Visit report: beach contractor, tropical coast

The contractor cleans hotel and town beaches at dawn with small crews. It wants an unmanned tracked beach cleaning robot that digs up buried litter, keeps it and leaves the sand on the beach. It will take 40 a year and spread them over many sites, where its own mechanics must change worn parts with hand tools.

What it must do:
- Clean a strip at least 650 mm wide and 25 mm deep.
- Pick up anything from cigarette ends (8 mm thick) to drinks cans and half-litre bottles (66 mm).
- Hold 30 kg of litter. Two people must be able to empty it without tools.
- Run three hours at a mean draw of 1,200 W. The depots have 48 V chargers.
- Travel at 2 km/h or more, with 40 mm clear under everything on hard ramps.
- Withstand 2,300 N from ahead and 1,000 N from the side where it digs. There are buried rocks.
- Leave the strip level, its own prints included.

Limits:
- It rides on the contractor's trailer: 2.7 m long, 1.4 m wide and 1.2 m high, in any position of its powered parts.
- No more than 420 kg empty, and no more than 20 kPa mean pressure on the sand when full.

Surroundings:
- Salt air, spray, and wet and dry sand, every day.
- People are about. It must halt by itself for anyone in its path, standing or lying, and a bystander must be able to stop it from the front or the rear.

We would build it in our sheet-metal and machine shop. We have no moulds or matched press tools, and two fitters for assembly.

The designer's answer:

## What the sand asks for

A cut 780 mm wide and 30 mm deep at 0.4 m/s brings in 0.78 × 0.03 × 0.4 = 9.4 litres of sand a second, about 15 kg. Nearly all of it must fall out again before the bin. The load cases are 2,300 N from ahead at the blade, 1,000 N from the side, and a buried rock. I estimate the rock at 5.5 kN at digging speed, so the controller holds the tracks to 0.4 m/s while the blade is down.

## Three choices that set the layout

| Choice | Taken | Weighed | Why it loses |
|---|---|---|---|
| Track | 180 mm wide | 130 mm wide | At 450 kg loaded, on 776 mm between end rollers, it presses with 4,415 N / (2 × 0.776 × 0.13) = 22 kPa. The wider one gives 16. |
| Blade lift | The whole digging section swings on a far pivot | A head on 400 mm arms | 115 mm of blade travel would tilt the blade 16.5°, and part it from the conveyor. The far pivot needs 7°. |
| Sifting | A rising screen belt | A shaken flat screen | Litter must still rise 0.5 m to the bin, so a conveyor is needed as well. |

The pivot lies 235 mm behind the robot's origin and 590 mm up. Batteries sit in the nose, the electronics box above the belt and the bin behind the belt's head.

## From blade to bin

The blade's face rises at 38°. A tine rotor above it turns at 250 rpm and flicks litter over it. The tips pass 33 mm from the face, just over the 30 mm slice. The rotor's core is a slim 30 mm square bar, so its coils leave 71 mm over the sand and a 66 mm can passes.

The belt has 130 stainless tubes, 6 mm thick at 12.7 mm pitch, so the gaps are 6.7 mm. It runs at 0.68 m/s, which spreads the sand 24 mm deep. Cams under its chains lift it 10 mm at 11.4 Hz. At 35° a can would roll back, so ten cleats carry rubber fingers that reach 42 mm over the tubes, above the can's middle. The bin's slotted lip strips them.

Behind the tracks, a comb and a rolled apron level the prints.

## Forces against drives

| Axis | Needs | Has |
|---|---|---|
| Tracks | 2,300 N × 0.0955 m / 2 = 110 Nm each, plus rolling drag in the sand | 110 Nm, 220 peak; how long the motors bear the excess must be worked out |
| Lift | About 94 kg, at most 0.98 m out: 904 Nm | 2 × 2,500 N × 0.76 m = 3,800 Nm |
| Lift, rock met centrally at full depth | (5,500 × 0.64 + 904) / (2 × 0.76) = 2,910 N a ram | 6,000 N holding |
| Belt | 18 kg of sand on the slope: 101 N, plus friction and the shaker | 21 Nm / 0.0647 m = 325 N |
| Rotor | To be measured in wet sand | 13 Nm, or 113 N at the tips |
| Smoother | About 11 kg, at most 0.73 m out: 79 Nm | 2,500 N × 0.075 m = 187 Nm |

A slip clutch limits the belt to 23 Nm. The track motors turn at 3,000 rpm through 40:1, and ten teeth at 60 mm give 2.7 km/h.

At peak, each track pulls 2,304 N. In reverse this goes round the idler and pushes it back with 2,304 × 1.42 = 3,270 N. The recoil spring is therefore caged at 3,300 N. With the idler set 20 mm forward for a worn track, the push grows to 2,304 × 1.55 = 3,570 N, and the idler gives a little.

The blade's carrier is a 30 × 20 mm bar across 668 mm. Taken alone, with hinged ends, it sees 264 MPa at its middle screw hole under 2,300 N; S355 of this thickness yields at 345. A diagonal between the side plates takes the side load: 1,000 / cos 26° = 1,110 N.

## Materials and processes for forty a year

| Pieces | Material | Process and what it asks |
|---|---|---|
| Body skin, lids, bin, electronics box | 5052, 1.5 to 2 mm | Laser and brake: flat facets, reliefs at corners |
| Rails, axle tubes, pickup walls and ties, track beams | S355 | Saw or laser, brake, weld: tube ends capped against salt |
| Brackets, end plates, chain covers | S235 | Laser, with functional holes drilled or reamed |
| Blade, sprocket rings | Wear steel | Laser, then grinding or drilling |
| Tool shafts, wheel axles, screen tubes, cleats | Stainless 316 | Turning, sawing, folding |
| Rollers, idlers | 6061, anodised | Turning, one end at a time |
| Finger combs, 400 a year | Natural rubber | A simple steel-rule die |

Tracks, gear motors, actuators, chains, bearings, batteries, camera and electrical units are bought.

## Power, leads and stopping

Two 24 V, 100 Ah packs in series hold 4.8 kWh; three hours at 1,200 W take 3.6. Every lead except the batteries' unplugs at the sealed box, and no kind of plug enters another kind's socket. Leads run in clips along the rails, with loops at the pickup, actuators and lids.

Four stop buttons, two at each end, a safety edge on the hood, ultrasonic sensors, and lid and bin switches all act on one relay. It opens two contactors in series, and spring brakes hold the tracks and rotor.

## Building it and keeping it running

Frame and pickup are welded and coated first. The pickup goes in and is pinned and hung on its actuators. The smoother, track units, electronics and batteries follow, then the body tub, front lid, bin and rear lid. The pickup's 94 kg need a hoist, and the first build must show whether two fitters manage 40 a year.

The blade comes off with five screws and each double tine with one. Two jack screws, backed out, let the idler slide back 50 mm to change a track. Hand tools do for all three; the wheels' pressed-in bearings are still to be tried with drift and hammer. The bin slides out after a quarter turn of its latch and is carried by two hand holes.

## Check against the brief

| Target | Verdict |
|---|---|
| Trailer 2.7 × 1.4 × 1.2 m | Met: 2.38 × 1.23 × 1.05 m at the worst positions |
| 420 kg | To be weighed: the budget is 320, but I estimate nearer 370 |
| 20 kPa | Met: 16 even at 450 kg loaded |
| 650 mm wide, 25 mm deep | Met: tines 752 mm, blade 780; 30 mm at work |
| Litter 8 to 66 mm | To be tested: the gaps suit both sizes at 30 mm depth, but about 30 mm stay open between the belt's head and the bin's lip, and small pieces must fly across. At the full 54 mm the coils leave only 46, so that setting is for small litter |
| Clean sand left behind | To be tested, above all wet |
| 30 kg, no tools | Met for heavy, wet litter, from 30 / 45 = 0.67 kg a litre, at about 18 kg a person with the bin. A heap is only about 45 litres, so empty cans and bottles fill it long before 30 kg; for these the target is missed. A longer bin wouldn't meet it: 30 kg are 2,000 cans of 15 g and 0.33 litres, or 660 litres, and the trailer's spare 0.32 m adds only 0.32 × 0.63 × 0.25 = 0.05 m³, or 50 litres. Will the contractor empty it that often? |
| Three hours, 48 V | Capacity met; the mean draw is to be tested. Full pull while digging takes 920 W at the tracks, before losses. The charging socket is for 48 V and 20 A; the contractor must say whether its chargers suit lithium iron phosphate |
| 2 km/h; 40 mm clear | Met on an even slope: 2.7 km/h; blade 61 mm, rubber fingers 51 with the belt fully taken up. At the foot of a ramp steeper than about 8° the blade touches; beyond about 2° less than 40 mm stays under the fingers, so there it is missed. The pickup must lift higher, as far as the trailer's ramp asks, and the nose with its batteries must rise too: only about 20 mm are free between them, while the trailer leaves 1.2 − 1.05 = 0.15 m in height |
| 2,300 N ahead, 1,000 N side | Carrier bar met for a single push, 264 MPa against 345; its fatigue life at the tapped holes and pan welds must be calculated. Side plates' noses to be tested. Whether sand grips enough for that pull is open too |
| Buried rock | To be tested: taken alone, the carrier would see 264 × 5,500 / 2,300 = 630 MPa and bend. The blade and the feed pan stiffen it, to about 310 MPa by my estimate, still close to yield. The blade has no break-back, and a rock at its corner can put nearly the whole pull, 5.8 kN, on one actuator that holds 6. Before release the blade needs a break-back that lets go well below both limits, or a stronger bar and actuators |
| Level strip | To be tested: the apron is 1,225 mm wide over 1,130 mm of tracks |
| Salt | To be tested: coated steel needs touching up where sand wears it |
| Stop buttons front and rear | Fitted at both ends, but missed from behind: the rear ones lie about 0.7 m ahead of the apron's end. An upright adult's shoulder is about √(0.7² + 0.83²) = 1.1 m from them, beyond an arm, so a further stop must ride at the apron's end, beside the bin's way out and at hand height. At 0.8 m the rising apron swings it up to 0.24 + √(0.69² + 0.56²) = 1.13 m; that it stays under the trailer's 1.2 m must be checked once it is drawn. Still to be worked out are a post that leaves the bin's two carriers their way, and a lead that follows the apron's swing |
| Halt for people | Standing: to be tested ahead, missed in reverse and where the apron swings out in a turn. Lying: missed. The sensors sit 478 mm up and look only ahead, and the edge is only 14 mm ahead of the tines while a stop takes about 50. The strip must be closed off until low sensors, ahead, behind and beside the apron, halt it for anyone standing or lying, even for an arm that fits under the edge, 132 mm over the sand, and the edge leads the tines by more than the longest stop |

## Before it may meet people on the sand

None of these changes is in the model that follows. Those for people, stops, ramps and rocks hold up its release; the bin waits for the contractor's answer.

design.py (build123d, millimetres) builds the pieces and their assembly, and ends with product, the parts list, where each made piece names the folder of its shop programs. Its other words: bodies: what moves as one, the first standing still; joins: how the copies of a body hold; joints: a tree, each at 0 in the pose drawn; stops: copies that meet at the end of a range; loops: pins that close a linkage; couples: gears, screws, belts and cables; springs: their two ends; cables: drawn only; order: each copy with the way it comes from, and how far; show: about six seconds of the product at work; digs: goes into the ground; carries: the load of its use; yearly: how many are made in a year; spec: the ratings, loads, sizes and flows of such a product; drives: what moves each axis; tools: tool points with their payload. Part 1 of 6:

FILE: design.py
"""Tracked beach cleaning robot: x to its left, y to its rear, z up."""

from math import acos, asin, atan2, cos, degrees, dist, hypot, pi, radians, sin, tan

from build123d import *


X, Y, Z = Vector(1, 0, 0), Vector(0, 1, 0), Vector(0, 0, 1)
RIGHT, LEFT = SIDES = (-1, 1)
HAND = {RIGHT: "right", LEFT: "left"}
CLEAR = {3: 3.4, 4: 4.5, 5: 5.5, 6: 6.6, 8: 9, 10: 11, 12: 13.5, 16: 16.5}  # clearance holes
PITCH = {3: 0.5, 4: 0.7, 5: 0.8, 6: 1, 8: 1.25, 10: 1.5, 12: 1.75, 16: 2}


def polar(radius, angle, centre=(0, 0)):
    return centre[0] + radius * cos(radians(angle)), centre[1] + radius * sin(radians(angle))


def along(origin, angle, run, rise=0):
    """The point that lies run along a slope from origin, and rise above it."""
    return polar(rise, angle + 90, polar(run, angle, origin))


# Body
SKIN, SKIN_BEND, SEAM, RELIEF = 2, 2, 0.25, 1
LONG_BEND = 4  # the flanks and the lids' tops are bent along the grain, and so over a wider die
HALF_WIDTH, NOSE_HALF, ROOF_HALF = 550, 273, 496
NOSE_Y, CORNER_Y, BROW_Y, SEAM_Y, RIDGE_Y, TAIL_Y = -767, -695, -558, -275, -114, 700
FLOOR_Z, KNUCKLE_Z, RIM_Z, NOSE_RIM_Z, EAVE_Z, ROOF_Z = 366, 400, 616, 555, 639, 749
TUCK, FLOOR_FLANGE, RIM_FLANGE, LID_RETURN, LID_GAP = 28, 27, 20, 16, 2
SEAL, SEAL_FREE, SEAL_WIDTH = 2.8, 4, 18  # the shut lids squeeze the foam by 30 %
BROW_ANGLE = degrees(atan2(ROOF_Z - EAVE_Z, BROW_Y - CORNER_Y))
BACK_ANGLE = degrees(atan2(ROOF_Z - EAVE_Z, TAIL_Y - RIDGE_Y))
NOSE_EAVE_Z = EAVE_Z - (CORNER_Y - NOSE_Y) * tan(radians(BROW_ANGLE))
CHEEK_ANGLE = degrees(atan2(CORNER_Y - NOSE_Y, HALF_WIDTH - NOSE_HALF))
CHEEK_LENGTH = hypot(CORNER_Y - NOSE_Y, HALF_WIDTH - NOSE_HALF)
APRON_HALF, APRON_Z, DOOR_HALF, DOOR_Z = 450, 270, 327, 530  # opening for the bin
TUB_SCREW_X, TUB_SCREW_Y = 506, (-620, -380, -60, 160, 420, 630)
WINDOW, WINDOW_DOWN, WINDOW_SCREWS = (450, 92), 136, [(x, y) for x in (-243, 0, 243) for y in (-57, 57)]
SOLAR, SOLAR_DOWN, SOLAR_CELLS = (860, 770, 2.5), 400, (6, 5)
LUG_SCREW_DOWN, LUG_RIB = (122, 388, 654), 16  # down the slope, on each side of the solar panel
LAMP_AT, LAMP_D, LAMP_HOLE = (138, 479), 140, 108  # along the cheek from the nose, and height
SONAR_AT, STOP_AT, REAR_STOP_AT = (35, 478), (240, 560), (518, 565)
BUTTON_X, BUTTON_Z, BUTTON_HOLE, STOP_HOLE = (-129, -43, 43, 129), 482, 19.2, 22.3
SPEAKER_AT, SPEAKER_D, GRILLE_D, GRILLE_SLOT, GRILLE_PITCH = (278, 484), 135, 112, 9, 20
BEZEL_SCREWS = [polar(62, angle) for angle in (90, 210, 330)]
FAN, FAN_SEAT_T, FAN_SCREWS = (120, 120, 25), 6, [(a * 52.5, b * 52.5) for a in SIDES for b in SIDES]  # 120 mm fan behind the grille
CHARGE_AT = (430, 480)
FRONT_CATCH_Y, REAR_CATCH_Y = {RIGHT: (-300,), LEFT: (-300, -660)}, (-75, 570)
CATCH_RIVETS, KEEPER_RIVETS, CATCH_T, RIVET_HOLE = ((-15, -17), (15, -17)), ((-8, 12), (8, 12)), 1.5, 3.1
HINGE_X, HINGE_LENGTH, HINGE_LEAF, HINGE_RISE, HINGE_SCREWS, LID_OPENS = 240, 76, 28, 5, (24, 18), 60
CAMERA_HOLE, CLINCH_HOLE, HOOK_X, HOOK_T, HOOK_GRIP = 30, 8.7, 200, 6, 10
HANDLE_Y, HANDLE_SPAN, BIN_HANDLE_Z = -170, 170, 440
FIN_AT, PUCK_AT, MICROPHONE_AT, ROOF_LEAD_HOLE = {side: (side * 352, -430) for side in SIDES}, (-105, -380), (270, -420), 8
CAMERA_Y, PLINTH, PLINTH_T, PLINTH_GAP, CAMERA_SCREW, TILT_HEIGHT = -455, 156, 6, 16, 62, 159
CAMERA_Z = ROOF_Z + PLINTH_T + PLINTH_GAP
CAMERA_SCREWS = [(a * CAMERA_SCREW, b * CAMERA_SCREW) for a in SIDES for b in SIDES]
POD_X, POD, POD_FRONT = 111, (82, 92, 166), 83

# Tracks: rubber track 180 x 60 x 40
TRACK_X, TRACK_WIDTH, TRACK_PITCH, TRACK_LINKS = 475, 180, 60, 40
CARCASS, CORD, LUG, GUIDE = 20, 5, 12, 16
ROLLER_R, CARRIER_R, IDLER_R = 55, 40, 72
ROLLER_Z, ROLLER_Y = LUG + CARCASS + ROLLER_R, (-295, -14, 242, 481)
SPROCKET_AT, SPROCKET_TEETH, SPROCKET_T = (553, 199), 10, 12
SPROCKET_R = SPROCKET_TEETH * TRACK_PITCH / (2 * pi) - CORD
IDLER_AT, CARRIER_Y = (-329, 200), 151  # with the idler here the cords are 40 pitches long
TOP_RUN_ANGLE = degrees(atan2(SPROCKET_AT[1] - IDLER_AT[1], SPROCKET_AT[0] - IDLER_AT[0]) + asin((SPROCKET_R - IDLER_R) / dist(SPROCKET_AT, IDLER_AT)))
CARRIER_AT = along(IDLER_AT, TOP_RUN_ANGLE, CARRIER_Y - IDLER_AT[0], IDLER_R - CARRIER_R)
BEAM_HALF, BEAM_T, BEAM_BEND, BEAM_Z, BEAM_Y, BEAM_NOTCH_Z = 70, 5, 7.5, 160, (-312, 490), 112
BEAM_WINDOWS, BEAM_WINDOW_WIDTH = ((-140, 100), (-24, 56), (161, 90), (350, 60)), 90  # middle and length; sand falls through
BOGIE_T, BOGIE_IN, BOGIE_APEX_Z, BOGIE_PIN_Z, BOGIE_SWING = 6, 72, 168, 126, 4.85
BOGIE_Y = (ROLLER_Y[1] + ROLLER_Y[2]) / 2
BRACKET_IN, BRACKET_T, BLOCK_Y, BLOCK = 36, 10, 415, (50, 30)
CARRIER_IN, CARRIER_T = 56, 6
FORK_IN, FORK_T, FORK_HEIGHT, FORK_BACK_Y, FORK_END_Y, FORK_PLATE_T = 47, 6, 79, -250, -122, 10
TENSIONER, TENSIONER_Y = (114, 84, 3), (-248, -68)
RECOIL = dict(wire=12, outer=76, active_coils=4.25, free_length=127.5, fitted_length=110)
TENSION_ROD, RECOIL_TRAVEL, SPRING_GUIDE = 160, 15, (48.3, 2.6)
JACK_X, JACK_LENGTH, IDLER_SLOT = 33, 90, (24, -205)  # two M12 screws set the idler up to 20 forward for wear, or 50 back to change the track
BALL_BEARING, SEAT_FITS, BEARING_FLOAT = (20, 47, 14), (-0.01, 0.025), 0.5  # 6204: it slides on the standing axle (g6) and is tight in the wheel (N7, still tight when 40 K warmer)
LIP_SEAL = (28, 47, 5)  # it runs on the spacer, outside each bearing
SEAT_DEPTH = BALL_BEARING[2] + LIP_SEAL[2]
AXLE_WAIST, WHEEL_BORE = 26, 27  # the inner ring of a 6204 wants a shoulder of 25.6 at least
AXLE_THREAD, AXLE_END, SPACER = 16, 28, (28, 20.2)
ROLLER_HALF, CARRIER_HALF, IDLER_HALF, ROLLER_GROOVE, CARRIER_GROOVE = 58, 54, 40, 33, 30
DRIVE_SEAT, DRIVE_PILOT, DRIVE_FLANGE, HUB_HALF, HUB_D = 35, 80, (140, 10), 30, 55
HUB_FLANGE, DRIVE_KEY = (100, 12), (10, 3.3)  # keyway to DIN 6885
DRIVE_SCREWS = [polar(62, 45 + 90 * k) for k in range(4)]
RING_SCREWS = [polar(40, 72 * k) for k in range(5)]
SHAFT_D, FLANGE_HOLES, FLANGE_EAR, FLANGE_T, FLANGE_SET = 25, 99, 15.5, 13, 31  # two-bolt flange unit, 25 bore
NUT_PLATE_T, TAKE_UP = 10, 3  # slots let the short chains be set this far both ways

# Frame
RAIL, RAIL_X, RAIL_Y, FENDER_T, FENDER_X = (40, 60, 2.5), 470, (-680, 694), 2, (478, 525)
RAIL_TOP = FLOOR_Z + RAIL[1]
AXLE_TUBE, AXLE_TUBE_Y, AXLE_TUBE_HALF = (50, 50, 2.5), (60, 262), 510
FOOT, FOOT_BOLTS = (70, 100, 12), [(a * 20, b * 37) for a in SIDES for b in SIDES]
AXLE_TUBE_TOP = BEAM_Z + FOOT[2] + AXLE_TUBE[1]
FRONT_KNEE_T, KNEE_T, TAIL_KNEE_T, TAIL_KNEE_Y, POST, UPRIGHT_X, UPRIGHT_T = 15, 8, 6, 686, (40, 40, 4), 248, 8
KNEE_X, KNEE_UNDER, KNEE_PAD, KNEE_PAD_X = (272, 378, 500), (324, 342), (140, AXLE_TUBE[0], 6), 330  # a knee's heel, toe and tip; its underside over the track
SHOE, SHOE_Y = (27.5, 390, 5), 95  # under each rail, from before the front knee to behind the rear one
KNEE_Z = AXLE_TUBE_TOP + KNEE_PAD[2]
CAP_T, CAP_GAP = 2, 0.15  # every tube's mouth is welded shut
NOSE_TUBE, NOSE_TUBE_Y, CROSS_TUBE, TRAY_TUBE_Y = (20, 50, 2), -678, (40, 40, 2), -420
TRAY_HALF, TRAY_Z, TRAY_T, BATTERY, BATTERY_X, BATTERY_POST, STRAP_Y = 86, 368, 2, (167, 223, 250), 103, (60, -30), -488  # two packs, with the pickup's stay between them
BATTERY_Y = (NOSE_TUBE_Y + NOSE_TUBE[0] / 2 + TRAY_TUBE_Y - CROSS_TUBE[0] / 2) / 2
BATTERY_TOP = TRAY_Z + TRAY_T + BATTERY[2]
BIN_RAIL, BIN_RAIL_X, BIN_RAIL_Y, BIN_Z = (40, 40, 3), 329, (200, 697), 274
RAIL_CAP, RAIL_CAP_Z, BIN_STOP = (10, 8), BIN_Z + 30, (640, 6)  # the cap over each rail; place and depth of its tooth
BOW, BOW_FOOT, BOW_SCREW, BOW_PAD, HINGE_PAD, BUMPER, BUMPER_X = (30, 30, 2), (34, 90, 4), 32, (32, 90, 8), (HINGE_LENGTH, 22, 8), (16, 6), (-400, -100, 100, 400)
BOW_Y, BOW_TOP = SEAM_Y - HINGE_SCREWS[1], ROOF_Z - HINGE_PAD[2]
STRUT_X, STRUT_FOOT, STRUT_HEAD, STRUT_LUG_T = 458, (-150, 452), (255, 668), 12  # the shut lid leaves 9 of the stroke; the lugs stand in line with the rails and the lid switch
SENSOR_Z, SENSOR_GAP, BIN_SENSOR_AT, SENSOR_BRACKET_T = 545, 4, (320, 502), 5
GUTTER, GUTTER_Y = (906, 14, 1.5), (-326, -250)

# Pickup, laid out as it works
PIVOT_AT, LIFT_RANGE, WORK = (235, 590), (-3.5, 3.5), -2  # it stands with its blade just off the ground and works 2 degrees lower; at the lowest the blade is 54 deep
PIVOT_D, PIVOT_LENGTH, BUSH_D, BUSH_FLANGE, BOSS, SLEEVE_D = 20, 25, 23, 1.5, (40, 16), 32
RAMP_ANGLE, TAIL_SHAFT_AT = 35, (-500, 64)  # the belt's nose lies under the blade's plane
CHAIN_PITCH, CHAIN_ROLLER, CHAIN_INNER, CHAIN_PLATE = 12.7, 8.5, 7.75, (11.8, 3.2)  # ISO 606 08B
CHAIN_PIN, CHAIN_STUD = (4.45, 15), (4, 9)  # the belt chains' extended pins, plain and threaded: across and long
BELT_TEETH, BELT_LINKS, BELT_RUN, BELT_CHAIN_X = (32, 14), 150, 805.5, 300  # head and tail
BELT_HALF = BELT_CHAIN_X - CHAIN_INNER / 2 - CHAIN_PLATE[1]
SCREEN_TUBE, SCREEN_PLAY = (6, 0.5), 0.8  # one at each pitch leaves gaps of 6.7
CLEATS, CLEAT, CLEAT_TOP, CLEAT_EAR = 10, (24, 12, 1), 17, 5.5  # 160 MPa with the 355 N at which the drive slips in its middle
FINGER, FINGER_X, COMB_T, COMB_SPINE = (5, 45), [50 * k - 275 for k in range(12)], 10, 10  # across and high: they stand above the middle of a 66 mm can
COVER_X, COVER_T, COVER_RUNS, COVER_TOP, COVER_SLOPE, COVER_GAP = 296, 1.2, (-110, -68), (66, 92), 23, 2.5  # where its nose leaves the wall and meets the skirt; the skirt's top at nose and head
BELT_TAKE_UP, JACK_LUG, BELT_JACK = 26, (24, 30, 10), (65, 19)  # the tail shaft slides on under the flap, by 2.7 % of the chain or four links; the screw's length and height
JACK_TIP, JACK_REACH = 32.9, 22  # the screw bears on the housing's boss, in line with the shaft; its lug stands behind the flange
SHAKER_TEETH, SHAKER_LINKS, SHAKER_BACK, SHAKER_RISE, SHAKER_KEY_ANGLE = (32, 14), 56, 205.3, 20, 42
SHAKER_CHAIN_X, CAM_T, CAM_R, CAM_LIFT = 381, 12, 40, 10  # three lobes at 229 rpm: 11.4 Hz, and 2.6 g at half the lift
SHAKER_GUARD_LINE = [(76, -40), (76, 40), (30, 80), (-240, 62), (-280, 32), (-280, -22), (20, -84)]  # from the head shaft
SHAKER_GUARD_POSTS, SHAKER_GUARD_DEPTH = ((-103, -15), (-103, 32)), 69
WALL_X, WALL_T, TIE, TIE_RUNS, BRACE_RUNS = 334, 5, (30, 30, 2), (105, 500, 700), (140, 465)
WALL_WINDOWS, WALL_WINDOW_HEIGHT, WALL_WINDOW_RISE = ((240, 130), (375, 110)), 86, 13  # middle and length along the slope
ARM_X, ARM_T, ARM_ANGLE, ARM_BLOCK, ARM_BLOCK_AT, ARM_BOLT = 400, 5, 32, (90, 25), (-560, 169), 16
END_PLATE_RISER = (-638, -496, 350)  # its front, back and top
ARM_DOWEL, DOWEL, DOWEL_DEPTH, DOWEL_SLIP, DOWEL_SLOT = 35, (8, 20), 14, 8.03, (10, 8.2)  # two dowels hold each end plate, and with it the tines' gap to the blade
WALL_KEEL_AT, WALL_NOTCH_R = (-580, -10), 3  # the nose that bears the blade is 45 deep at its root, and runs in the blade's cut
WALL_FRONT_Y, GUIDE_Y, GUIDE_Z, GUIDE_T = -605, -633, (35, 200), 3  # side guides
ROTOR_AT, ROTOR_R = (-745, 112), 115
ROTOR_CHAIN_ANGLE, ROTOR_TEETH, ROTOR_SPAN, ROTOR_CHAIN_X = 33, 14, 20, -466
ROTOR_DRIVE_AT = polar(ROTOR_SPAN * CHAIN_PITCH, ROTOR_CHAIN_ANGLE, ROTOR_AT)
ROTOR_DRIVE_SCREWS = [(a * 25, b * 25) for a in SIDES for b in SIDES]
ROTOR_BAR, ROTOR_HALF, ROTOR_DISC_X, ROTOR_DISC = 30, 385, 380, (84, 3)  # a slim core: at work the coils leave 71 over the sand, and 77 over the slice on the blade
TINES, TINE_PITCH = 12, 60
TINE_WIRE, TINE_EYE, TINE_FOOT, TINE_COIL, TINE_TURNS, TINE_LEAD = 2.5, 4.5, 17, 9, 6.25, 3  # 1240 MPa with a prong folded flat, by 105 degrees
CUT = 30  # the blade lifts this slice while the tines comb the surface
BLADE, BLADE_EDGE, BLADE_ANGLE, BLADE_BEVEL, BLADE_LAND, BLADE_WING = (780, 76, 6), (-686, -CUT), 38, 30, 0.5, 104  # its wings reach back to the side guides
BLADE_BAR, BLADE_SCREW_RUN, BLADE_SCREW_X = (30, 20), 59, (-280, -140, 0, 140, 280)
PAN_RUNS, PAN_T, STRIP, STRIP_RUN = (BLADE_SCREW_RUN + BLADE_BAR[0] / 2, 106, 138), 3, (2 * COVER_X - 2, 28, 3), 91  # along the blade's face from its edge
FLAP_T, FLAP_END, FLAP_SLIT, FLAP_SCREW_X = 5, 244, (6, 109), [90 * k for k in range(-3, 4)]  # a slit's width, and where it begins
PAN_DOWN = STRIP[2] + FLAP_T
HORN_NOTCH = (15, 16)  # in from the wall and back from the horn's end: room for the tail bearing's nut plate at full take-up
CROSS_BAR_AT, CROSS_BAR_D, BAR_HUB, BAR_DISC, BAR_SET_ANGLE = (-600, 255), 20, (48, 26), (56, 12), 150
STAY_T, STAY_PIN, STAY_PIN_AT, STAY_LUG_T = 12, (8, 16), (-468, 490), 10  # the arm that rises from the bar's middle
STAY_SPARE = 5  # left in its slot with the pickup at its upper stop
HOOD_LINE = [(-867, 132), (-867, 160), (-848, 207), (-769, 245), (-745, 238), (-690, 258)]
HOOD_HALF, HOOD_LIP_HALF, HOOD_SCREW_X, HOOD_TAB = ARM_X + ARM_T, 384, 386, (24, 20, 6)
HOOD_SCREWS = ((1, 6), (2, -12), (2, 22))  # the facet, and how far behind its middle
EDGE = (24, 7)
GUARD_R, GUARD_LENGTH, GUARD_WALLS, GUARD_NOTCH = 44, 174, (145, 104), (42, 22)  # the lower and upper walls' lengths; the notch for the bearing: half its angle, and its depth
GUARD_POST, GUARD_POSTS = (12, 71), ((90, 0), (150, 0))
GUARD_X, GUARD_DEPTH = -ARM_X - ARM_T - GUARD_POST[1] - SKIN, GUARD_POST[1] - 1
BELT_DRIVE_X, BELT_DRIVE_ANGLE, BELT_DRIVE_POSTS, BELT_MOTOR_OUT, BELT_SLIP = 382, 25, ((-48, -42), (-48, 42)), 29, 23  # the clutch slips at 23 N m

# Actuators
RAM_X, RAM_HEAD, RAM_EYE, RAM_FLOAT = 215, (-528, 630), 18, 30
RAM_PIN, CLEVIS, CLEVIS_LENGTH, CLEVIS_EYE = 12, (30, 36, 5), 36, 21
RAM_BOSS = (28, UPRIGHT_X - RAM_X - CLEVIS[0] / 2)
LIFT_PIN_AT, LIFT_TIE_AT, LIFT_LUG_T = (-559, 208), (-504, 256), 6
STOP_TOE, STOP_STRUT = 24, 22  # the pickup's upper stop: its toe's length, and the upright depth of its two struts

# Smoother
SMOOTHER_AT, SMOOTHER_LIFT, SMOOTHER_ARM_X, SMOOTHER_ARM_T = (740, 235), 60, 295, 5  # hinge
SMOOTHER_TUBE, SMOOTHER_TUBE_AT, SMOOTHER_RAM_FOOT = (33.7, 2.6), (795, 212), (370, 185)
SMOOTHER_CRANK = polar(90, 240, SMOOTHER_AT)
SMOOTHER_NOSE, SMOOTHER_SLOPE, SMOOTHER_RUNS, SMOOTHER_HALF = (1090, 34), 9, (160, 290), (440, 465, 570)  # up the slope to the wing and to the crest; nose, tongue's root and wing
SMOOTHER_T, SMOOTHER_BEND, SMOOTHER_LIPS = 1, 30, ((30, 155), (94, -55), (54, -38))  # length and angle of the nose's, the rear and the wing tips' lips
RAKE_T, RAKE_BEND, RAKE_FLANGE, RAKE_SPINE, PRONG, PRONG_PITCH, PRONGS = 3, 4.5, 28, 17, (5, 56), 25, 45
RAKE_SCREW_RUN, RAKE_SCREW_X = 19, [170 * k for k in range(-3, 4)]

# Bin and electronics
BIN_HALF, BIN_T, BIN_FRONT, BIN_LIP, BIN_TOP, BIN_PULL = 314, 1.5, (185, 372), (245, 478), 520, 560  # the front leans back under the belt's head, and holds a heap of 45 litres
BIN_SLOT = (10, 78)  # the belt's fingers pass through the lip, which strips them
BIN_NOTCH = (10, 20)  # the right wall is cut away this far before and under the bin switch, which so drops within 20 of the bin's travel
SLIDER, SLIDER_Y, SLIDER_Z, HAND_HOLE, HAND_HOLE_AT, SIGHT_HOLE = (50, 18, 10), (215, 655), BIN_Z + 13, (120, 36), (450, 478), 16
DOOR_SCREWS = [(a * 280, z) for a in SIDES for z in (BIN_Z + 28, 495)]
DOOR_LAP, LATCH_Z, LATCH_BODY, LATCH_CAM = 12, 495, 18, 45
DECK_Z, DECK_T, DECK_Y, DECK_HALF = 530, 2, (-396, -170), 449
BOX, BOX_Y, BOX_LIP, BOX_SKIRT, MOUNT, PANEL_T = (840, 220, 120), -285, 18, 14, (25, 30), 6
COOLER, COOLER_X, COOLER_BASE, COOLER_SCREWS = (300, 150, 20), 220, 4, [(a * 135, b * 20) for a in SIDES for b in SIDES]
GASKET, GASKET_FREE, GASKET_STOP = 2, 3, 8
BOX_Z = DECK_Z + MOUNT[1]
PANEL_Z = BOX_Z + SKIN + PANEL_T
BOX_MOUNTS = [(a * 402, b * 85) for a in SIDES for b in SIDES]
BOX_SCREWS = [(130 * k, b * (BOX[1] / 2 + 11)) for k in range(-3, 4) for b in SIDES] + [(a * (BOX[0] / 2 + 11), 0) for a in SIDES]
PORT_Z, TRACK_PORT_Z, SOCKET_DEPTH = 645, 640, 12
ISOLATOR, ISOLATOR_AT, ISOLATOR_HOLE, ISOLATOR_STUD = (72, 72, 40), (-255, 630), 56, 24
ISOLATOR_SCREWS, ISOLATOR_STUDS = ([(a * reach, b * reach) for a in SIDES for b in SIDES] for reach in (28, 14))
CLIP, CLIP_Y, BOX_CLIP_X, BOX_CLIP_Z = (34, 34), (-60, 70, 200, 300), (-349, -175, 349), 581
CLIP_X, CLIP_Z = RAIL_X - RAIL[0] / 2 - CLIP[0] / 2, FLOOR_Z + 22
CABLE_TIES, TIE_PAD, TIE_STAND = {"Small cable tie": 6, "Large cable tie": 16}, 20, 4  # what each is drawn round; its pad, and how far it holds a cable off the face
SMALL_OFF, LARGE_OFF = (d / 2 + TIE_STAND for d in CABLE_TIES.values())
STOP_LANE = (CLIP[0] / 2 - SMALL_OFF, -1)
STOP_TIE, EDGE_TIE = (CLIP_X + STOP_LANE[0], 510, CLIP_Z + STOP_LANE[1]), (CLIP_X + STOP_LANE[0], -595, 410)  # on the rails
TRACK_TIE, SMOOTHER_TIE = (305, AXLE_TUBE_Y[1] + KNEE_T / 2 + LARGE_OFF, 250), (-150, AXLE_TUBE_Y[1] + 9, AXLE_TUBE_TOP + SMALL_OFF)  # on the rear knees and their axle tube
EDGE_RUN = [Vector(ARM_X + ARM_T + SMALL_OFF, *p) for p in ((-522, 265), (-545, 225), (-680, 182), (-770, 172))]  # the safety edge's lead is tied to the end plate on each stretch
FRONT_PORTS = {"rotor": -390, "right cheek": -345, "right ram": -260, "plus": -190, "minus": -140, "satellite": -95, "data": -50, "camera": 0,
               "display": 50, "microphone": 95, "buttons": 140, "remote": 180, "left ram": 260, "left cheek": 345, "edge": 390}
REAR_PORTS = {"right track": -385, "belt": -322, "right tail": -190, "switches": -150, "smoother": -105, "fans": -60, "solar": 200, "left tail": 245, "charger": 305, "left track": 385}
GLAND_PORTS, BREATHER_X = ("plus", "minus"), 100
SHELLS = {  # a socket's neck and its pitch, flange, nose and its pitch; its nut; where the cable leaves the plug, down and out
    "TNC": ((12.7, 0.907), 17, (11.1, 0.907), "Coaxial nut", (0, 34)), "M16": ((16, 1.5), 22, (16, 1), "Gland nut", (0, 42)),
    "M23": ((25, 1.5), 32, (23, 1), "Panel nut M25", (55, 36)), "M40": ((40, 1.5), 52, (40, 1.5), "Panel nut M40", (75, 48))}
CONNECTORS = {  # shell, insert and ports: no kind's plug enters another kind's socket
    "Track": ("M40", "4 x 70 A and 8 signal pins", ("right track", "left track")),
    "Motor": ("M23", "4 x 30 A and 8 signal pins", ("rotor", "belt")),
    "Charger": ("M23", "3 x 30 A", ("charger",)),
    "Solar": ("M16", "2 x 10 A", ("solar",)),
    "Ram": ("M16", "5 x 7 A", ("right ram", "left ram", "smoother")),
    "Data": ("M16", "8 screened pins", ("camera", "display")),
    "Sensor": ("M16", "7 x 5 A", ("buttons", "fans", "microphone")),
    "Signal": ("M16", "14 x 3 A", ("right cheek", "left cheek", "right tail", "left tail", "edge", "switches")),
    "Coaxial": ("TNC", "50 ohm", ("satellite", "data", "remote"))}
PORT_SHELL = {name: shell for shell, _, names in CONNECTORS.values() for name in names}
POTTED = ("Sensor", "Signal")  # their leads leave through a moulded boot, each sealed on its own
BOARD, BOARD_AT, BOARD_POST = (110, 76, 1.6), (165, -60), 12
BOARD_HOLES = [(a * 50, b * 33) for a in SIDES for b in SIDES]
PLUGS = {"supply": (-36, 28), "drives": (-18, 28), "CAN": (0, 28), "relay": (18, 28), "bin": (36, 28),
         "right lamp": (-36, -28), "right sonar": (-21, -28), "buttons": (0, -28), "left sonar": (21, -28), "left lamp": (36, -28)}
UNIT_EAR, UNIT_FLANGE = 6, 3
UNITS = {  # place on the mounting panel, and size
    "Fuse block": ((-322, -52), (100, 60, 40)), "Contactor": ((-216, -52), (54, 54, 58)), "Second contactor": ((-133, -52), (54, 54, 58)),
    "Branch fuses": ((-57, -52), (40, 50, 36)), "Safety relay": ((42, -52), (100, 70, 45)), "Computer": ((305, -52), (130, 84, 48)), "Track driver": ((-290, 52), (160, 84, 42)),
    "Tool driver": ((-120, 52), (110, 80, 35)), "Converter 24 V": ((0, 52), (70, 74, 32)), "Converter 12 V": ((100, 52), (70, 74, 32)),
    "Solar charger": ((205, 52), (80, 70, 30)), "Navigation unit": ((320, 52), (80, 70, 28))}
SENSOR = (36, 24, 22)
SENSOR_X = BIN_HALF + SENSOR_GAP + SENSOR[2]


def ramp(run, rise=0):
    """A point of the screen belt's slope, from the tail shaft."""
    return along(TAIL_SHAFT_AT, RAMP_ANGLE, run, rise)


def on_ramp(point):
    """A point's run and rise on that slope."""
    return along((0, 0), -RAMP_ANGLE, point[0] - TAIL_SHAFT_AT[0], point[1] - TAIL_SHAFT_AT[1])


def lifted(point, lift):
    """Where a point of the working pickup lies at that angle of its lift."""
    return along(PIVOT_AT, WORK - lift, point[0] - PIVOT_AT[0], point[1] - PIVOT_AT[1])


def chain_r(teeth):
    return teeth * CHAIN_PITCH / (2 * pi)


HEAD_SHAFT_AT, SHAKER_AT = ramp(BELT_RUN), ramp(BELT_RUN - SHAKER_BACK, SHAKER_RISE)
SHAKER_CHAIN_ANGLE = RAMP_ANGLE - degrees(atan2(SHAKER_RISE, SHAKER_BACK))
BELT_WHEELS = [(0, 0, chain_r(BELT_TEETH[0])), (-SHAKER_BACK, SHAKER_RISE, CAM_R + CHAIN_PLATE[0] / 2), (-BELT_RUN, 0, chain_r(BELT_TEETH[1]))]
TRACK_WHEELS = [(*SPROCKET_AT, SPROCKET_R), (*IDLER_AT, IDLER_R), (ROLLER_Y[0], ROLLER_Z, ROLLER_R), (ROLLER_Y[3], ROLLER_Z, ROLLER_R)]
# Tool shafts: from and to along x, and the middles of their keyways (DIN 6885, 8 x 7 x 25)
KEY_LENGTH = 25
DRIVE_STUB, ROTOR_END, STUB_SEAT = (-472, -ROTOR_HALF, (ROTOR_CHAIN_X + 10,)), 444, (18, 22)
HEAD_SHAFT = (-440, 406, (-417, 10 - BELT_CHAIN_X, BELT_CHAIN_X - 10, SHAKER_CHAIN_X + 10))
TAIL_SHAFT = (-378, 378, (10 - BELT_CHAIN_X, BELT_CHAIN_X - 10))
SHAKER_SHAFT = (-378, 406, (SHAKER_CHAIN_X + 10,))


# ---------------------------------------------------------------- Features that many pieces share

def on(at, normal, x=None):
    """A place whose z is normal."""
    return Location(Plane(origin=at, z_dir=normal, x_dir=x))


def upright(x, at=(0, 0), turn=0):
    """A place for what is drawn in (y, z): its z runs to the robot's left."""
    return on((x, *at), X, Y) * Rot(0, 0, turn)


def outward(side, x, at, turn=0):
    """A place on one side of the robot whose z points away from the middle."""
    return on((side * x, *at), side * X, (0, *polar(1, turn)))


def plate(outline, thickness, holes=(), corner=0):
    """A flat plate. A point of the outline may carry its own corner radius; holes are (x, y, diameter)."""
    with BuildPart() as part:
        with BuildSketch() as sketch:
            Polygon(*[p[:2] for p in outline], align=None)
            for p in outline:
                if radius := (p[2] if len(p) > 2 else corner):
                    fillet(sketch.vertices().sort_by_distance((*p[:2], 0))[0], radius)
            for x, y, d in holes:
                with Locations((x, y)):
                    Circle(d / 2, mode=Mode.SUBTRACT)
        extrude(amount=thickness, dir=Z)
    return part.part


def oblong(width, height):
    return [(-width / 2, -height / 2), (width / 2, -height / 2), (width / 2, height / 2), (-width / 2, height / 2)]


def sized(points, d):
    return [(x, y, d) for x, y in points]


def turned(profile):
    """A round piece about z from its half section, (radius, z)."""
    with BuildPart() as part:
        with BuildSketch(Plane.XZ):
            Polygon(*profile, align=None)
        revolve(axis=Axis.Z)
    return part.part


def ring(outer, bore, length, edge=0.5, z=0):
    """A collar or a sleeve with its edges chamfered."""
    a, b, top = bore / 2, outer / 2, z + length
    return turned([(a + edge, z), (b - edge, z), (b, z + edge), (b, top - edge), (b - edge, top), (a + edge, top), (a, top - edge), (a, z + edge)])


def drilled(shape, holes):
    """The shape less holes: (place, diameter, depth), each going down its place's z."""
    with BuildPart() as part:
        add(shape)
        add([Solid.make_cylinder(d / 2, depth + 0.5, Plane.XY.offset(-depth)).moved(place) for place, d, depth in holes], mode=Mode.SUBTRACT)
    return part.part


def box_tube(section, length, holes=()):
    """A length of hollow section about z."""
    width, height, wall = section
    with BuildPart() as part:
        with BuildSketch():
            RectangleRounded(width, height, 2 * wall)
            RectangleRounded(width - 2 * wall, height - 2 * wall, wall, mode=Mode.SUBTRACT)
        extrude(amount=length / 2, both=True)
    return drilled(part.part, holes) if holes else part.part


def angle_bar(section, length):
    """A length of angle along z, its corner on the axis."""
    width, height, wall = section
    with BuildPart() as part:
        with BuildSketch():
            Polygon((0, 0), (width, 0), (width, wall), (wall, wall), (wall, height), (0, height), align=None)
        extrude(amount=length / 2, both=True)
    return part.part


def round_tube(section, length, start=0):
    d, wall = section
    with BuildPart() as part:
        with BuildSketch(Plane.XY.offset(start)):
            Circle(d / 2)
            Circle(d / 2 - wall, mode=Mode.SUBTRACT)
        extrude(amount=length)
    return part.part


def wrap(wheels, grow=0):
    """The closed line anticlockwise round wheels (x, y, radius), grow outside them."""
    leaves = [degrees(atan2(b[1] - a[1], b[0] - a[0]) - acos((a[2] - b[2]) / hypot(b[0] - a[0], b[1] - a[1]))) for a, b in zip(wheels, wheels[1:] + wheels[:1])]
    edges = []
    for k, wheel in enumerate(wheels):
        after, sweep = wheels[(k + 1) % len(wheels)], (leaves[k] - leaves[k - 1]) % 360
        edges.append(Edge.make_three_point_arc(*[polar(wheel[2] + grow, leaves[k - 1] + sweep * f, wheel) for f in (0, 0.5, 1)]))
        edges.append(Edge.make_line(polar(wheel[2] + grow, leaves[k], wheel), polar(after[2] + grow, leaves[k], after)))
    return Wire(edges)


def band(wheels, inside, outside):
    return Face(wrap(wheels, outside), [wrap(wheels, inside)])


def links(wheels, count, grow=0, shift=0):
    """Even places along a belt, the first on the first wheel's +x: x along the belt, y out of it."""
    line = wrap(wheels, grow)
    start = line.param_at_point((*polar(wheels[0][2] + grow, 0, wheels[0]), 0))
    spots = [(start + (k + shift) / count) % 1 for k in range(count)]
    return [on(line.position_at(u), Z, -line.tangent_at(u)) for u in spots]


def outline_normal(points):
    return sum((a.cross(b) for a, b in zip(points, points[1:] + points[:1])), Vector()).normalized()


def shared_edge(one, other):
    """The numbers of the edges along which two outlines meet, or None."""
    for i, (a, b) in enumerate(zip(one, one[1:] + one[:1])):
        way = (b - a).normalized()
        for j, (c, d) in enumerate(zip(other, other[1:] + other[:1])):
            low, high = sorted(((c - a).dot(way), (d - a).dot(way)))
            if max((c - a).cross(way).length, (d - a).cross(way).length) < 0.01 and min(high, (b - a).length) - max(low, 0) > 1:
                return i, j


def folded(faces, outside, thickness, radius, beside=(), gap=0):
    """Folded sheet from its outer faces, drawn to sharp corners. The first looks toward outside; each other one is bent
    from the first that it meets. Where it meets a further face, or one of beside, both stop short for a corner weld."""
    faces = [[Vector(p) for p in face] for face in faces]
    if outline_normal(faces[0]).dot(outside) < 0:
        faces[0].reverse()
    edge_way = lambda face, i: (face[(i + 1) % len(face)] - face[i]).normalized()
    backs, bends = [[0] * len(face) for face in faces], []
    for k, face in enumerate(faces[1:], 1):
        parent = next(n for n in range(k) if shared_edge(faces[n], face))
        i, j = shared_edge(faces[parent], face)
        if edge_way(faces[parent], i).dot(edge_way(face, j)) > 0:
            face.reverse()
            i, j = shared_edge(faces[parent], face)
        first, second = outline_normal(faces[parent]), outline_normal(face)
        angle, convex = first.get_angle(second), first.cross(second).dot(edge_way(faces[parent], i)) > 0
        backs[parent][i] = backs[k][j] = (radius + thickness * convex) * tan(radians(angle / 2))
        bends.append((parent, i, k, j, angle, convex))
    others = faces + [[Vector(p) for p in face] for face in beside]
    trimmed, solids = [], []
    for face, back in zip(faces, backs):
        normal, count = outline_normal(face), len(face)
        for other in others:
            if other is not face and (met := shared_edge(face, other)) and not back[met[0]]:
                opening = normal.cross(edge_way(face, met[0])).get_angle(outline_normal(other).cross(edge_way(other, met[1])))
                back[met[0]] = thickness / tan(radians(opening / 2)) + (SEAM if any(other is own for own in faces) else gap)
        ways = [edge_way(face, i) for i in range(count)]
        starts = [face[i] + normal.cross(ways[i]) * back[i] for i in range(count)]
        trimmed.append([starts[i] + ways[i] * ((starts[i - 1] - starts[i]).cross(ways[i - 1]).dot(normal) / ways[i].cross(ways[i - 1]).dot(normal)) for i in range(count)])
        solids.append(Solid.extrude(Face(Wire.make_polygon(trimmed[-1])), -normal * thickness))
    for parent, i, k, j, angle, convex in bends:
        start, way, normal = trimmed[parent][i], edge_way(faces[parent], i), outline_normal(faces[parent])
        reach = lambda n, e: (trimmed[n][e % len(trimmed[n])] - start).dot(way)
        relief = lambda step: RELIEF * bool(backs[parent][(i + step) % len(backs[parent])] or backs[k][(j - step) % len(backs[k])])
        a, b = start + way * (max(0, reach(k, j + 1)) + relief(-1)), start + way * (min(reach(parent, i + 1), reach(k, j)) - relief(1))
        axis = Axis(a - normal * (radius + thickness), way) if convex else Axis(a + normal * radius, -way)
        solids.append(Solid.revolve(Face(Wire.make_polygon([a, b, b - normal * thickness, a - normal * thickness])), angle, axis))
    return solids[0].fuse(*solids[1:], tol=1e-4).clean().solid()


def flange(a, b, way, width, ends=0, mitres=(0, 0)):
    """The face of a flange on the edge a to b, ends short of the corners."""
    a, b = Vector(a), Vector(b)
    run = (b - a).normalized()
    return [a + run * ends, b - run * ends, b - run * (ends + mitres[1]) + way * width, a + run * (ends + mitres[0]) + way * width]


def across(a, b, half):
    """The face between two (y, z) points that reaches half to each side."""
    return [(-half, *a), (half, *a), (half, *b), (-half, *b)]


# ---------------------------------------------------------------- Body

def plan(side, inset, z):
    """The tub's tail, corner and nose points, inset from its walls."""
    return (Vector(side * (HALF_WIDTH - inset), TAIL_Y, z),
            Vector(side * (HALF_WIDTH - inset), CORNER_Y + inset * tan(radians(45 - CHEEK_ANGLE / 2)), z),
            Vector(side * (NOSE_HALF - inset * tan(radians(CHEEK_ANGLE / 2))), NOSE_Y + inset, z))


def cheek_normal(side):
    return Vector(side * sin(radians(CHEEK_ANGLE)), -cos(radians(CHEEK_ANGLE)), 0)


def on_wall(at, normal):
    """A place on an upright wall, with its y up."""
    return on(at, normal, Z.cross(normal))


def on_cheek(side, at):
    x, y = polar(at[0], CHEEK_ANGLE, (NOSE_HALF, NOSE_Y))
    return on_wall((side * x, y, at[1]), cheek_normal(side))


def on_flank(side, y, z=RIM_Z):
    return on_wall((side * HALF_WIDTH, y, z), side * X)


def on_tail(x, z):
    return on_wall((x, TAIL_Y, z), Y)


def on_roof(x, y):
    return Pos(x, y, ROOF_Z)


ON_WINDOW = on_roof(0, BROW_Y) * Rot(BROW_ANGLE, 0, 0) * Pos(0, -WINDOW_DOWN)
ON_SOLAR = on_roof(0, RIDGE_Y) * Rot(-BACK_ANGLE, 0, 0) * Pos(0, SOLAR_DOWN)
SOLAR_LEAD = Pos(200, 40 - SOLAR[1] / 2)


def skin_holes(place, points, d):
    return [(place * Pos(*p), d, SKIN + 0.5) for p in points]


def hinge_screws(leaf):
    """Screws of the hinges' front (-1) or rear (1) leaves."""
    return [(side * HINGE_X + a * HINGE_SCREWS[0], SEAM_Y + leaf * HINGE_SCREWS[1]) for side in SIDES for a in SIDES]


def side_faces(side):
    """Wall, the tuck under it, the floor flange and the rim flange."""
    (tail, corner, _), (low_tail, low_corner, _), (top_tail, top_corner, _) = (plan(side, inset, z) for inset, z in ((0, KNUCKLE_Z), (TUCK, FLOOR_Z), (0, RIM_Z)))
    return [[tail, corner, top_corner, top_tail], [tail, corner, low_corner, low_tail], flange(low_tail, low_corner, -side * X, FLOOR_FLANGE, 8),
            flange(top_tail, top_corner, -side * X, RIM_FLANGE, 6, (RIM_FLANGE, RIM_FLANGE))]


def cheek_faces(side):
    (_, corner, nose), (_, low_corner, low_nose) = plan(side, 0, KNUCKLE_Z), plan(side, TUCK, FLOOR_Z)
    top_corner, top_nose = plan(side, 0, RIM_Z)[1], plan(side, 0, NOSE_RIM_Z)[2]
    return [[corner, nose, top_nose, top_corner], [corner, nose, low_nose, low_corner], flange(top_corner, top_nose, -cheek_normal(side), RIM_FLANGE, 6, (RIM_FLANGE, 6))]


def front_faces():
    low, knuckle, top = ([plan(side, inset, z)[2] for side in SIDES] for inset, z in ((TUCK, FLOOR_Z), (0, KNUCKLE_Z), (0, NOSE_RIM_Z)))
    return [knuckle + top[::-1], knuckle + low[::-1], flange(*top, Y, RIM_FLANGE, 6, (6, 6))]


def rear_faces():
    half = [(HALF_WIDTH, RIM_Z), (HALF_WIDTH, KNUCKLE_Z), (HALF_WIDTH - TUCK, FLOOR_Z), (APRON_HALF, FLOOR_Z), (APRON_HALF, APRON_Z), (DOOR_HALF, APRON_Z), (DOOR_HALF, DOOR_Z)]
    wall = [(x, TAIL_Y, z) for x, z in half] + [(-x, TAIL_Y, z) for x, z in half[::-1]]
    return [wall, flange(wall[-1], wall[0], -Y, RIM_FLANGE, 6, (RIM_FLANGE, RIM_FLANGE))]


def side_panel(side):
    flank = on_flank(side, *SPEAKER_AT)
    rear = rear_faces()[0]
    joints = [[rear[k], rear[k + 1], (0, TAIL_Y, RIM_Z)] if side == LEFT else [rear[-1 - k], rear[-2 - k], (0, TAIL_Y, RIM_Z)] for k in (0, 1)]
    holes = skin_holes(Pos(0, 0, FLOOR_Z + SKIN), [(side * TUB_SCREW_X, y) for y in TUB_SCREW_Y], CLEAR[6])
    for y in FRONT_CATCH_Y[side] + REAR_CATCH_Y:
        holes += skin_holes(on_flank(side, y), CATCH_RIVETS, RIVET_HOLE)
    if side == LEFT:
        holes += [(flank, LAMP_HOLE, 3)] + skin_holes(flank, BEZEL_SCREWS, CLEAR[4])
    with BuildPart() as part:
        add(drilled(folded(side_faces(side), side * X, SKIN, LONG_BEND, cheek_faces(side)[:2] + joints), holes))
        if side == RIGHT:  # the round grille that airs the body
            with BuildSketch(Plane(flank)):
                for row in range(-2, 3):
                    with Locations((0, row * GRILLE_PITCH)):
                        SlotOverall(round((GRILLE_D**2 - (2 * row * GRILLE_PITCH)**2)**0.5), GRILLE_SLOT)
            extrude(amount=-SKIN, mode=Mode.SUBTRACT)
    return part.part


def make_right_side_panel():
    return side_panel(RIGHT)


def make_left_side_panel():
    return side_panel(LEFT)


def make_fan_seat():
    return plate(oblong(FAN[0] + 4, FAN[1] + 4), FAN_SEAT_T, sized(FAN_SCREWS, 4) + [(0, 0, GRILLE_D + 4)], 8)


def cheek(side):
    sheet = folded(cheek_faces(side), -Y, SKIN, SKIN_BEND, front_faces()[:2] + side_faces(side)[:2])
    holes = [(on_cheek(side, at), d, 3) for at, d in ((LAMP_AT, LAMP_HOLE), (SONAR_AT, STOP_HOLE), (STOP_AT, STOP_HOLE))]
    return drilled(sheet, holes + skin_holes(on_cheek(side, LAMP_AT), BEZEL_SCREWS, CLEAR[4]))


def make_right_cheek():
    return cheek(RIGHT)


def make_left_cheek():
    return cheek(LEFT)


def make_front_panel():
    sheet = folded(front_faces(), -Y, SKIN, SKIN_BEND, [face for side in SIDES for face in cheek_faces(side)[:2]])
    return drilled(sheet, [(on_wall((x, NOSE_Y, BUTTON_Z), -Y), BUTTON_HOLE, 3) for x in BUTTON_X])


def make_rear_panel():
    sheet = folded(rear_faces(), Y, SKIN, SKIN_BEND, [face for side in SIDES for face in side_faces(side)[:2]])
    sockets = [(side * REAR_STOP_AT[0], REAR_STOP_AT[1]) for side in SIDES] + [CHARGE_AT]
    return drilled(sheet, [(on_tail(*at), STOP_HOLE, 3) for at in sockets])


def rim_seal(length):
    return plate([(1, 0), (length - 1, 0), (length - 1, 2), (length - SEAL_WIDTH, SEAL_WIDTH), (SEAL_WIDTH, SEAL_WIDTH), (1, 2)], SEAL_FREE)


def make_side_seal():
    return rim_seal(TAIL_Y - CORNER_Y)


def make_rear_seal():
    return rim_seal(2 * HALF_WIDTH)


def make_cheek_seal():
    return rim_seal(hypot(CHEEK_LENGTH, RIM_Z - NOSE_RIM_Z))


def make_nose_seal():
    return rim_seal(2 * NOSE_HALF)


def lid_rim(side, y0, y1, mitres=(0, 0)):
    """The upright rim of a lid along the flank, and its return."""
    x, low = side * HALF_WIDTH, RIM_Z + SEAL
    return [[(x, y0, EAVE_Z), (x, y1, EAVE_Z), (x, y1, low), (x, y0, low)], flange((x, y0, low), (x, y1, low), -side * X, LID_RETURN, 6, mitres)]


def brow(side):
    """The front lid's corners on one side: at the roof, at the flank and at the nose."""
    return [(side * ROOF_HALF, BROW_Y, ROOF_Z), (side * HALF_WIDTH, CORNER_Y, EAVE_Z), (side * NOSE_HALF, NOSE_Y, NOSE_EAVE_Z)]

def front_lid_faces():
    """Roof, brow, the rims over nose and cheeks, and their returns."""
    low, nose_low = RIM_Z + SEAL, NOSE_RIM_Z + SEAL
    faces = [across((BROW_Y, ROOF_Z), (SEAM_Y - LID_GAP / 2, ROOF_Z), ROOF_HALF), brow(LEFT) + brow(RIGHT)[::-1], across((NOSE_Y, NOSE_EAVE_Z), (NOSE_Y, nose_low), NOSE_HALF)]
    returns = [flange((-NOSE_HALF, NOSE_Y, nose_low), (NOSE_HALF, NOSE_Y, nose_low), Y, LID_RETURN, 6, (6, 6))]
    for side in SIDES:
        _, corner, nose = brow(side)
        faces.append([corner, nose, (*nose[:2], nose_low), (*corner[:2], low)])
        returns.append(flange((*corner[:2], low), (*nose[:2], nose_low), -cheek_normal(side), LID_RETURN, 6, (LID_RETURN, 6)))
    return faces + returns


def brow_side_faces(side):
    (top, corner, _), seam_y = brow(side), SEAM_Y - LID_GAP / 2
    return [[top, (top[0], seam_y, ROOF_Z), (corner[0], seam_y, EAVE_Z), corner]] + lid_rim(side, CORNER_Y, seam_y, (LID_RETURN, 0))


def make_front_lid():
    sheet = folded(front_lid_faces(), Z, SKIN, LONG_BEND, [face for side in SIDES for face in brow_side_faces(side)[:2]])
    holes = skin_holes(on_roof(0, CAMERA_Y), CAMERA_SCREWS, CLEAR[8]) + [(on_roof(0, CAMERA_Y), CAMERA_HOLE, 3)] + skin_holes(ON_WINDOW, WINDOW_SCREWS, CLEAR[4])
    holes += skin_holes(on_roof(0, 0), (*FIN_AT.values(), PUCK_AT, MICROPHONE_AT), ROOF_LEAD_HOLE)
    with BuildPart() as part:
        add(drilled(sheet, holes))
        with BuildSketch(Plane(ON_WINDOW)):
            RectangleRounded(WINDOW[0] + 1, WINDOW[1] + 1, 2.5)
        extrude(amount=-SKIN, mode=Mode.SUBTRACT)
        with BuildSketch(Plane.XY.offset(ROOF_Z)):  # it lifts off past the rear lid's hinges
            with Locations(*[(side * HINGE_X, SEAM_Y) for side in SIDES]):
                RectangleRounded(HINGE_LENGTH + 3, 2 * HINGE_LEAF + 5, 2)
        extrude(amount=-SKIN, mode=Mode.SUBTRACT)
    return part.part


def brow_side(side):
    sheet = folded(brow_side_faces(side), side * X, SKIN, SKIN_BEND, front_lid_faces()[:5])
    return drilled(sheet, [hole for y in FRONT_CATCH_Y[side] for hole in skin_holes(on_flank(side, y), KEEPER_RIVETS, RIVET_HOLE)])


def make_right_brow_side():
    return brow_side(RIGHT)


def make_left_brow_side():
    return brow_side(LEFT)


HOOK_AT = (NOSE_Y + RIM_FLANGE, NOSE_RIM_Z - SKIN)


def make_lid_hook():
    """It stands in the corner between the front lid's wall and return, and reaches under the tub's rim."""
    (y, z), top = HOOK_AT, NOSE_RIM_Z + SEAL + SKIN
    return plate([(NOSE_Y + 5, top), (y + 3, top), (y + 3, z - 0.5), (y - HOOK_GRIP + 3, z - 0.5), (y - HOOK_GRIP, z - 3), (y - HOOK_GRIP, z - 10, 2), (y + 13, z - 10, 4),
                  (y + 13, top + 14, 6), (NOSE_Y + SKIN, top + 14), (NOSE_Y + SKIN, top + 3)], HOOK_T)


def rear_lid_faces():
    low = RIM_Z + SEAL
    slope = [(-ROOF_HALF, RIDGE_Y, ROOF_Z), (ROOF_HALF, RIDGE_Y, ROOF_Z), (HALF_WIDTH, TAIL_Y, EAVE_Z), (-HALF_WIDTH, TAIL_Y, EAVE_Z)]
    return [slope, across((SEAM_Y + LID_GAP / 2, ROOF_Z), (RIDGE_Y, ROOF_Z), ROOF_HALF), across((TAIL_Y, EAVE_Z), (TAIL_Y, low), HALF_WIDTH),
            flange((-HALF_WIDTH, TAIL_Y, low), (HALF_WIDTH, TAIL_Y, low), -Y, LID_RETURN, 6, (LID_RETURN, LID_RETURN))]


def lid_side_faces(side):
    seam_y = SEAM_Y + LID_GAP / 2
    facet = [(side * ROOF_HALF, seam_y, ROOF_Z), (side * ROOF_HALF, RIDGE_Y, ROOF_Z), (side * HALF_WIDTH, TAIL_Y, EAVE_Z), (side * HALF_WIDTH, seam_y, EAVE_Z)]
    return [facet] + lid_rim(side, seam_y, TAIL_Y, (0, LID_RETURN))


def make_rear_lid():
    sheet = folded(rear_lid_faces(), Z, SKIN, LONG_BEND, [face for side in SIDES for face in lid_side_faces(side)[:2]], SEAM)
    holes = skin_holes(on_roof(0, 0), hinge_screws(1), CLEAR[5]) + skin_holes(on_roof(0, HANDLE_Y), [(side * HANDLE_SPAN / 2, 0) for side in SIDES], CLEAR[5])
    return drilled(sheet, holes + [(ON_SOLAR * SOLAR_LEAD, 14, 3)] + [(place, CLEAR[5], 3) for side in SIDES for place in lug_screws(side * RAIL_X)])


def lid_side(side):
    sheet = folded(lid_side_faces(side), side * X, SKIN, SKIN_BEND, rear_lid_faces()[:3], SEAM)
    return drilled(sheet, [hole for y in REAR_CATCH_Y for hole in skin_holes(on_flank(side, y), KEEPER_RIVETS, RIVET_HOLE)])


def make_right_lid_side():
    return lid_side(RIGHT)


def make_left_lid_side():
    return lid_side(LEFT)


def lug_screws(x):
    return [ON_SOLAR * Pos(x, down - SOLAR_DOWN) for down in LUG_SCREW_DOWN]


def make_lid_lug():
    """A rib that is screwed under the lid. It takes the strut's pin; its finger stands before the lid switch while the lid is shut."""
    under = lambda down, depth=0: along((RIDGE_Y, ROOF_Z), -BACK_ANGLE, down, -SKIN - depth)
    (y, z), front, back = STRUT_HEAD, LUG_SCREW_DOWN[0] - 12, LUG_SCREW_DOWN[-1] + 12
    flag, low = PIVOT_AT[0] + POST[1] / 2 + SENSOR[2] + SENSOR_GAP, SENSOR_Z - SENSOR[0] / 2
    outline = [under(front), (*under(front, LUG_RIB), 6), (*under(SOLAR_DOWN - 65, LUG_RIB), 10), (y - 14, z - 13, 8), (flag, z - 30, 10), (flag, low, 6), (flag + 16, low, 6),
               (*under(SOLAR_DOWN + 25, LUG_RIB), 10), (*under(back, LUG_RIB), 6), under(back)]
    rooms = [tapped_room(5, 9).moved(upright(0).inverse() * place * Pos(0, 0, -SKIN)) for place in lug_screws(STRUT_LUG_T / 2)]
    return joined(plate(outline, STRUT_LUG_T, [(y, z, 6)]), less=rooms)


def make_window():
    return plate(oblong(*WINDOW), SKIN, corner=2)


def make_plinth():
    return plate(oblong(PLINTH, PLINTH), PLINTH_T, sized(CAMERA_SCREWS, CLEAR[8]) + [(0, 0, CAMERA_HOLE)], 12)


def make_plinth_post():
    return ring(20, CLEAR[8], PLINTH_GAP)


def make_camera_backing():
    return plate(oblong(PLINTH, PLINTH), 10, sized(CAMERA_SCREWS, 8) + [(0, 0, 110)], 12)


# ---------------------------------------------------------------- Frame

def make_rail():
    return box_tube(RAIL, RAIL_Y[1] - RAIL_Y[0])


def make_nose_tube():
    return box_tube(NOSE_TUBE, 2 * RAIL_X - RAIL[0])


def make_tray_tube():
    return box_tube(CROSS_TUBE, 2 * RAIL_X + RAIL[0])


def make_axle_tube():
    return box_tube(AXLE_TUBE, 2 * AXLE_TUBE_HALF)


def make_foot():
    return plate(oblong(*FOOT[:2]), FOOT[2], sized(FOOT_BOLTS, 12) + [(0, 0, 36)], 6)


def make_knee_pad():
    """It is welded along both corners of an axle tube, and spreads a knee's load to the tube's side walls."""
    return plate(oblong(*KNEE_PAD[:2]), KNEE_PAD[2], corner=12)


def make_rail_shoe():
    """It doubles the rail's underside where the rail is bent most, and spreads the knees' loads along its inner wall."""
    return plate(oblong(*SHOE[:2]), SHOE[2], corner=10)


def knee_arm(shoe=0):
    """A knee's outline from its tip, back along the fender and the rail or shoe that it bears."""
    tip, step = KNEE_X[2], FENDER_X[0] - 0.25
    return [(tip, KNEE_UNDER[1]), (tip, FLOOR_Z - FENDER_T), (step, FLOOR_Z - FENDER_T), (step, FLOOR_Z - shoe)] + [(step - SHOE[0] - 0.5, FLOOR_Z - shoe), (step - SHOE[0] - 20, FLOOR_Z)] * bool(shoe)


def make_front_knee():
    """It carries the nose's weight and the blade's pull, about 4 kN at the rated load; the tube under its pad then sees 110 MPa."""
    heel, toe, _ = KNEE_X
    return plate([(heel, KNEE_Z), (toe, KNEE_Z), (toe, KNEE_UNDER[0], 10), *knee_arm(SHOE[2]), (toe - 28, FLOOR_Z, 30)], FRONT_KNEE_T, [(toe - 48, KNEE_Z + 36, 36)])


def make_knee():
    (heel, toe, _), seat = KNEE_X, BIN_Z - BIN_RAIL[2]
    return plate([(heel, KNEE_Z), (toe, KNEE_Z), (toe, KNEE_UNDER[0], 10), *knee_arm(SHOE[2]), (toe - 20, FLOOR_Z), (BIN_RAIL_X, seat + 50), (BIN_RAIL_X, seat), (296, seat)], KNEE_T)


def make_tail_knee():
    seat = BIN_Z - BIN_RAIL[2]
    return plate([(BIN_RAIL_X, seat), (360, seat), *knee_arm(), (420, FLOOR_Z), (BIN_RAIL_X, seat + 36)], TAIL_KNEE_T)
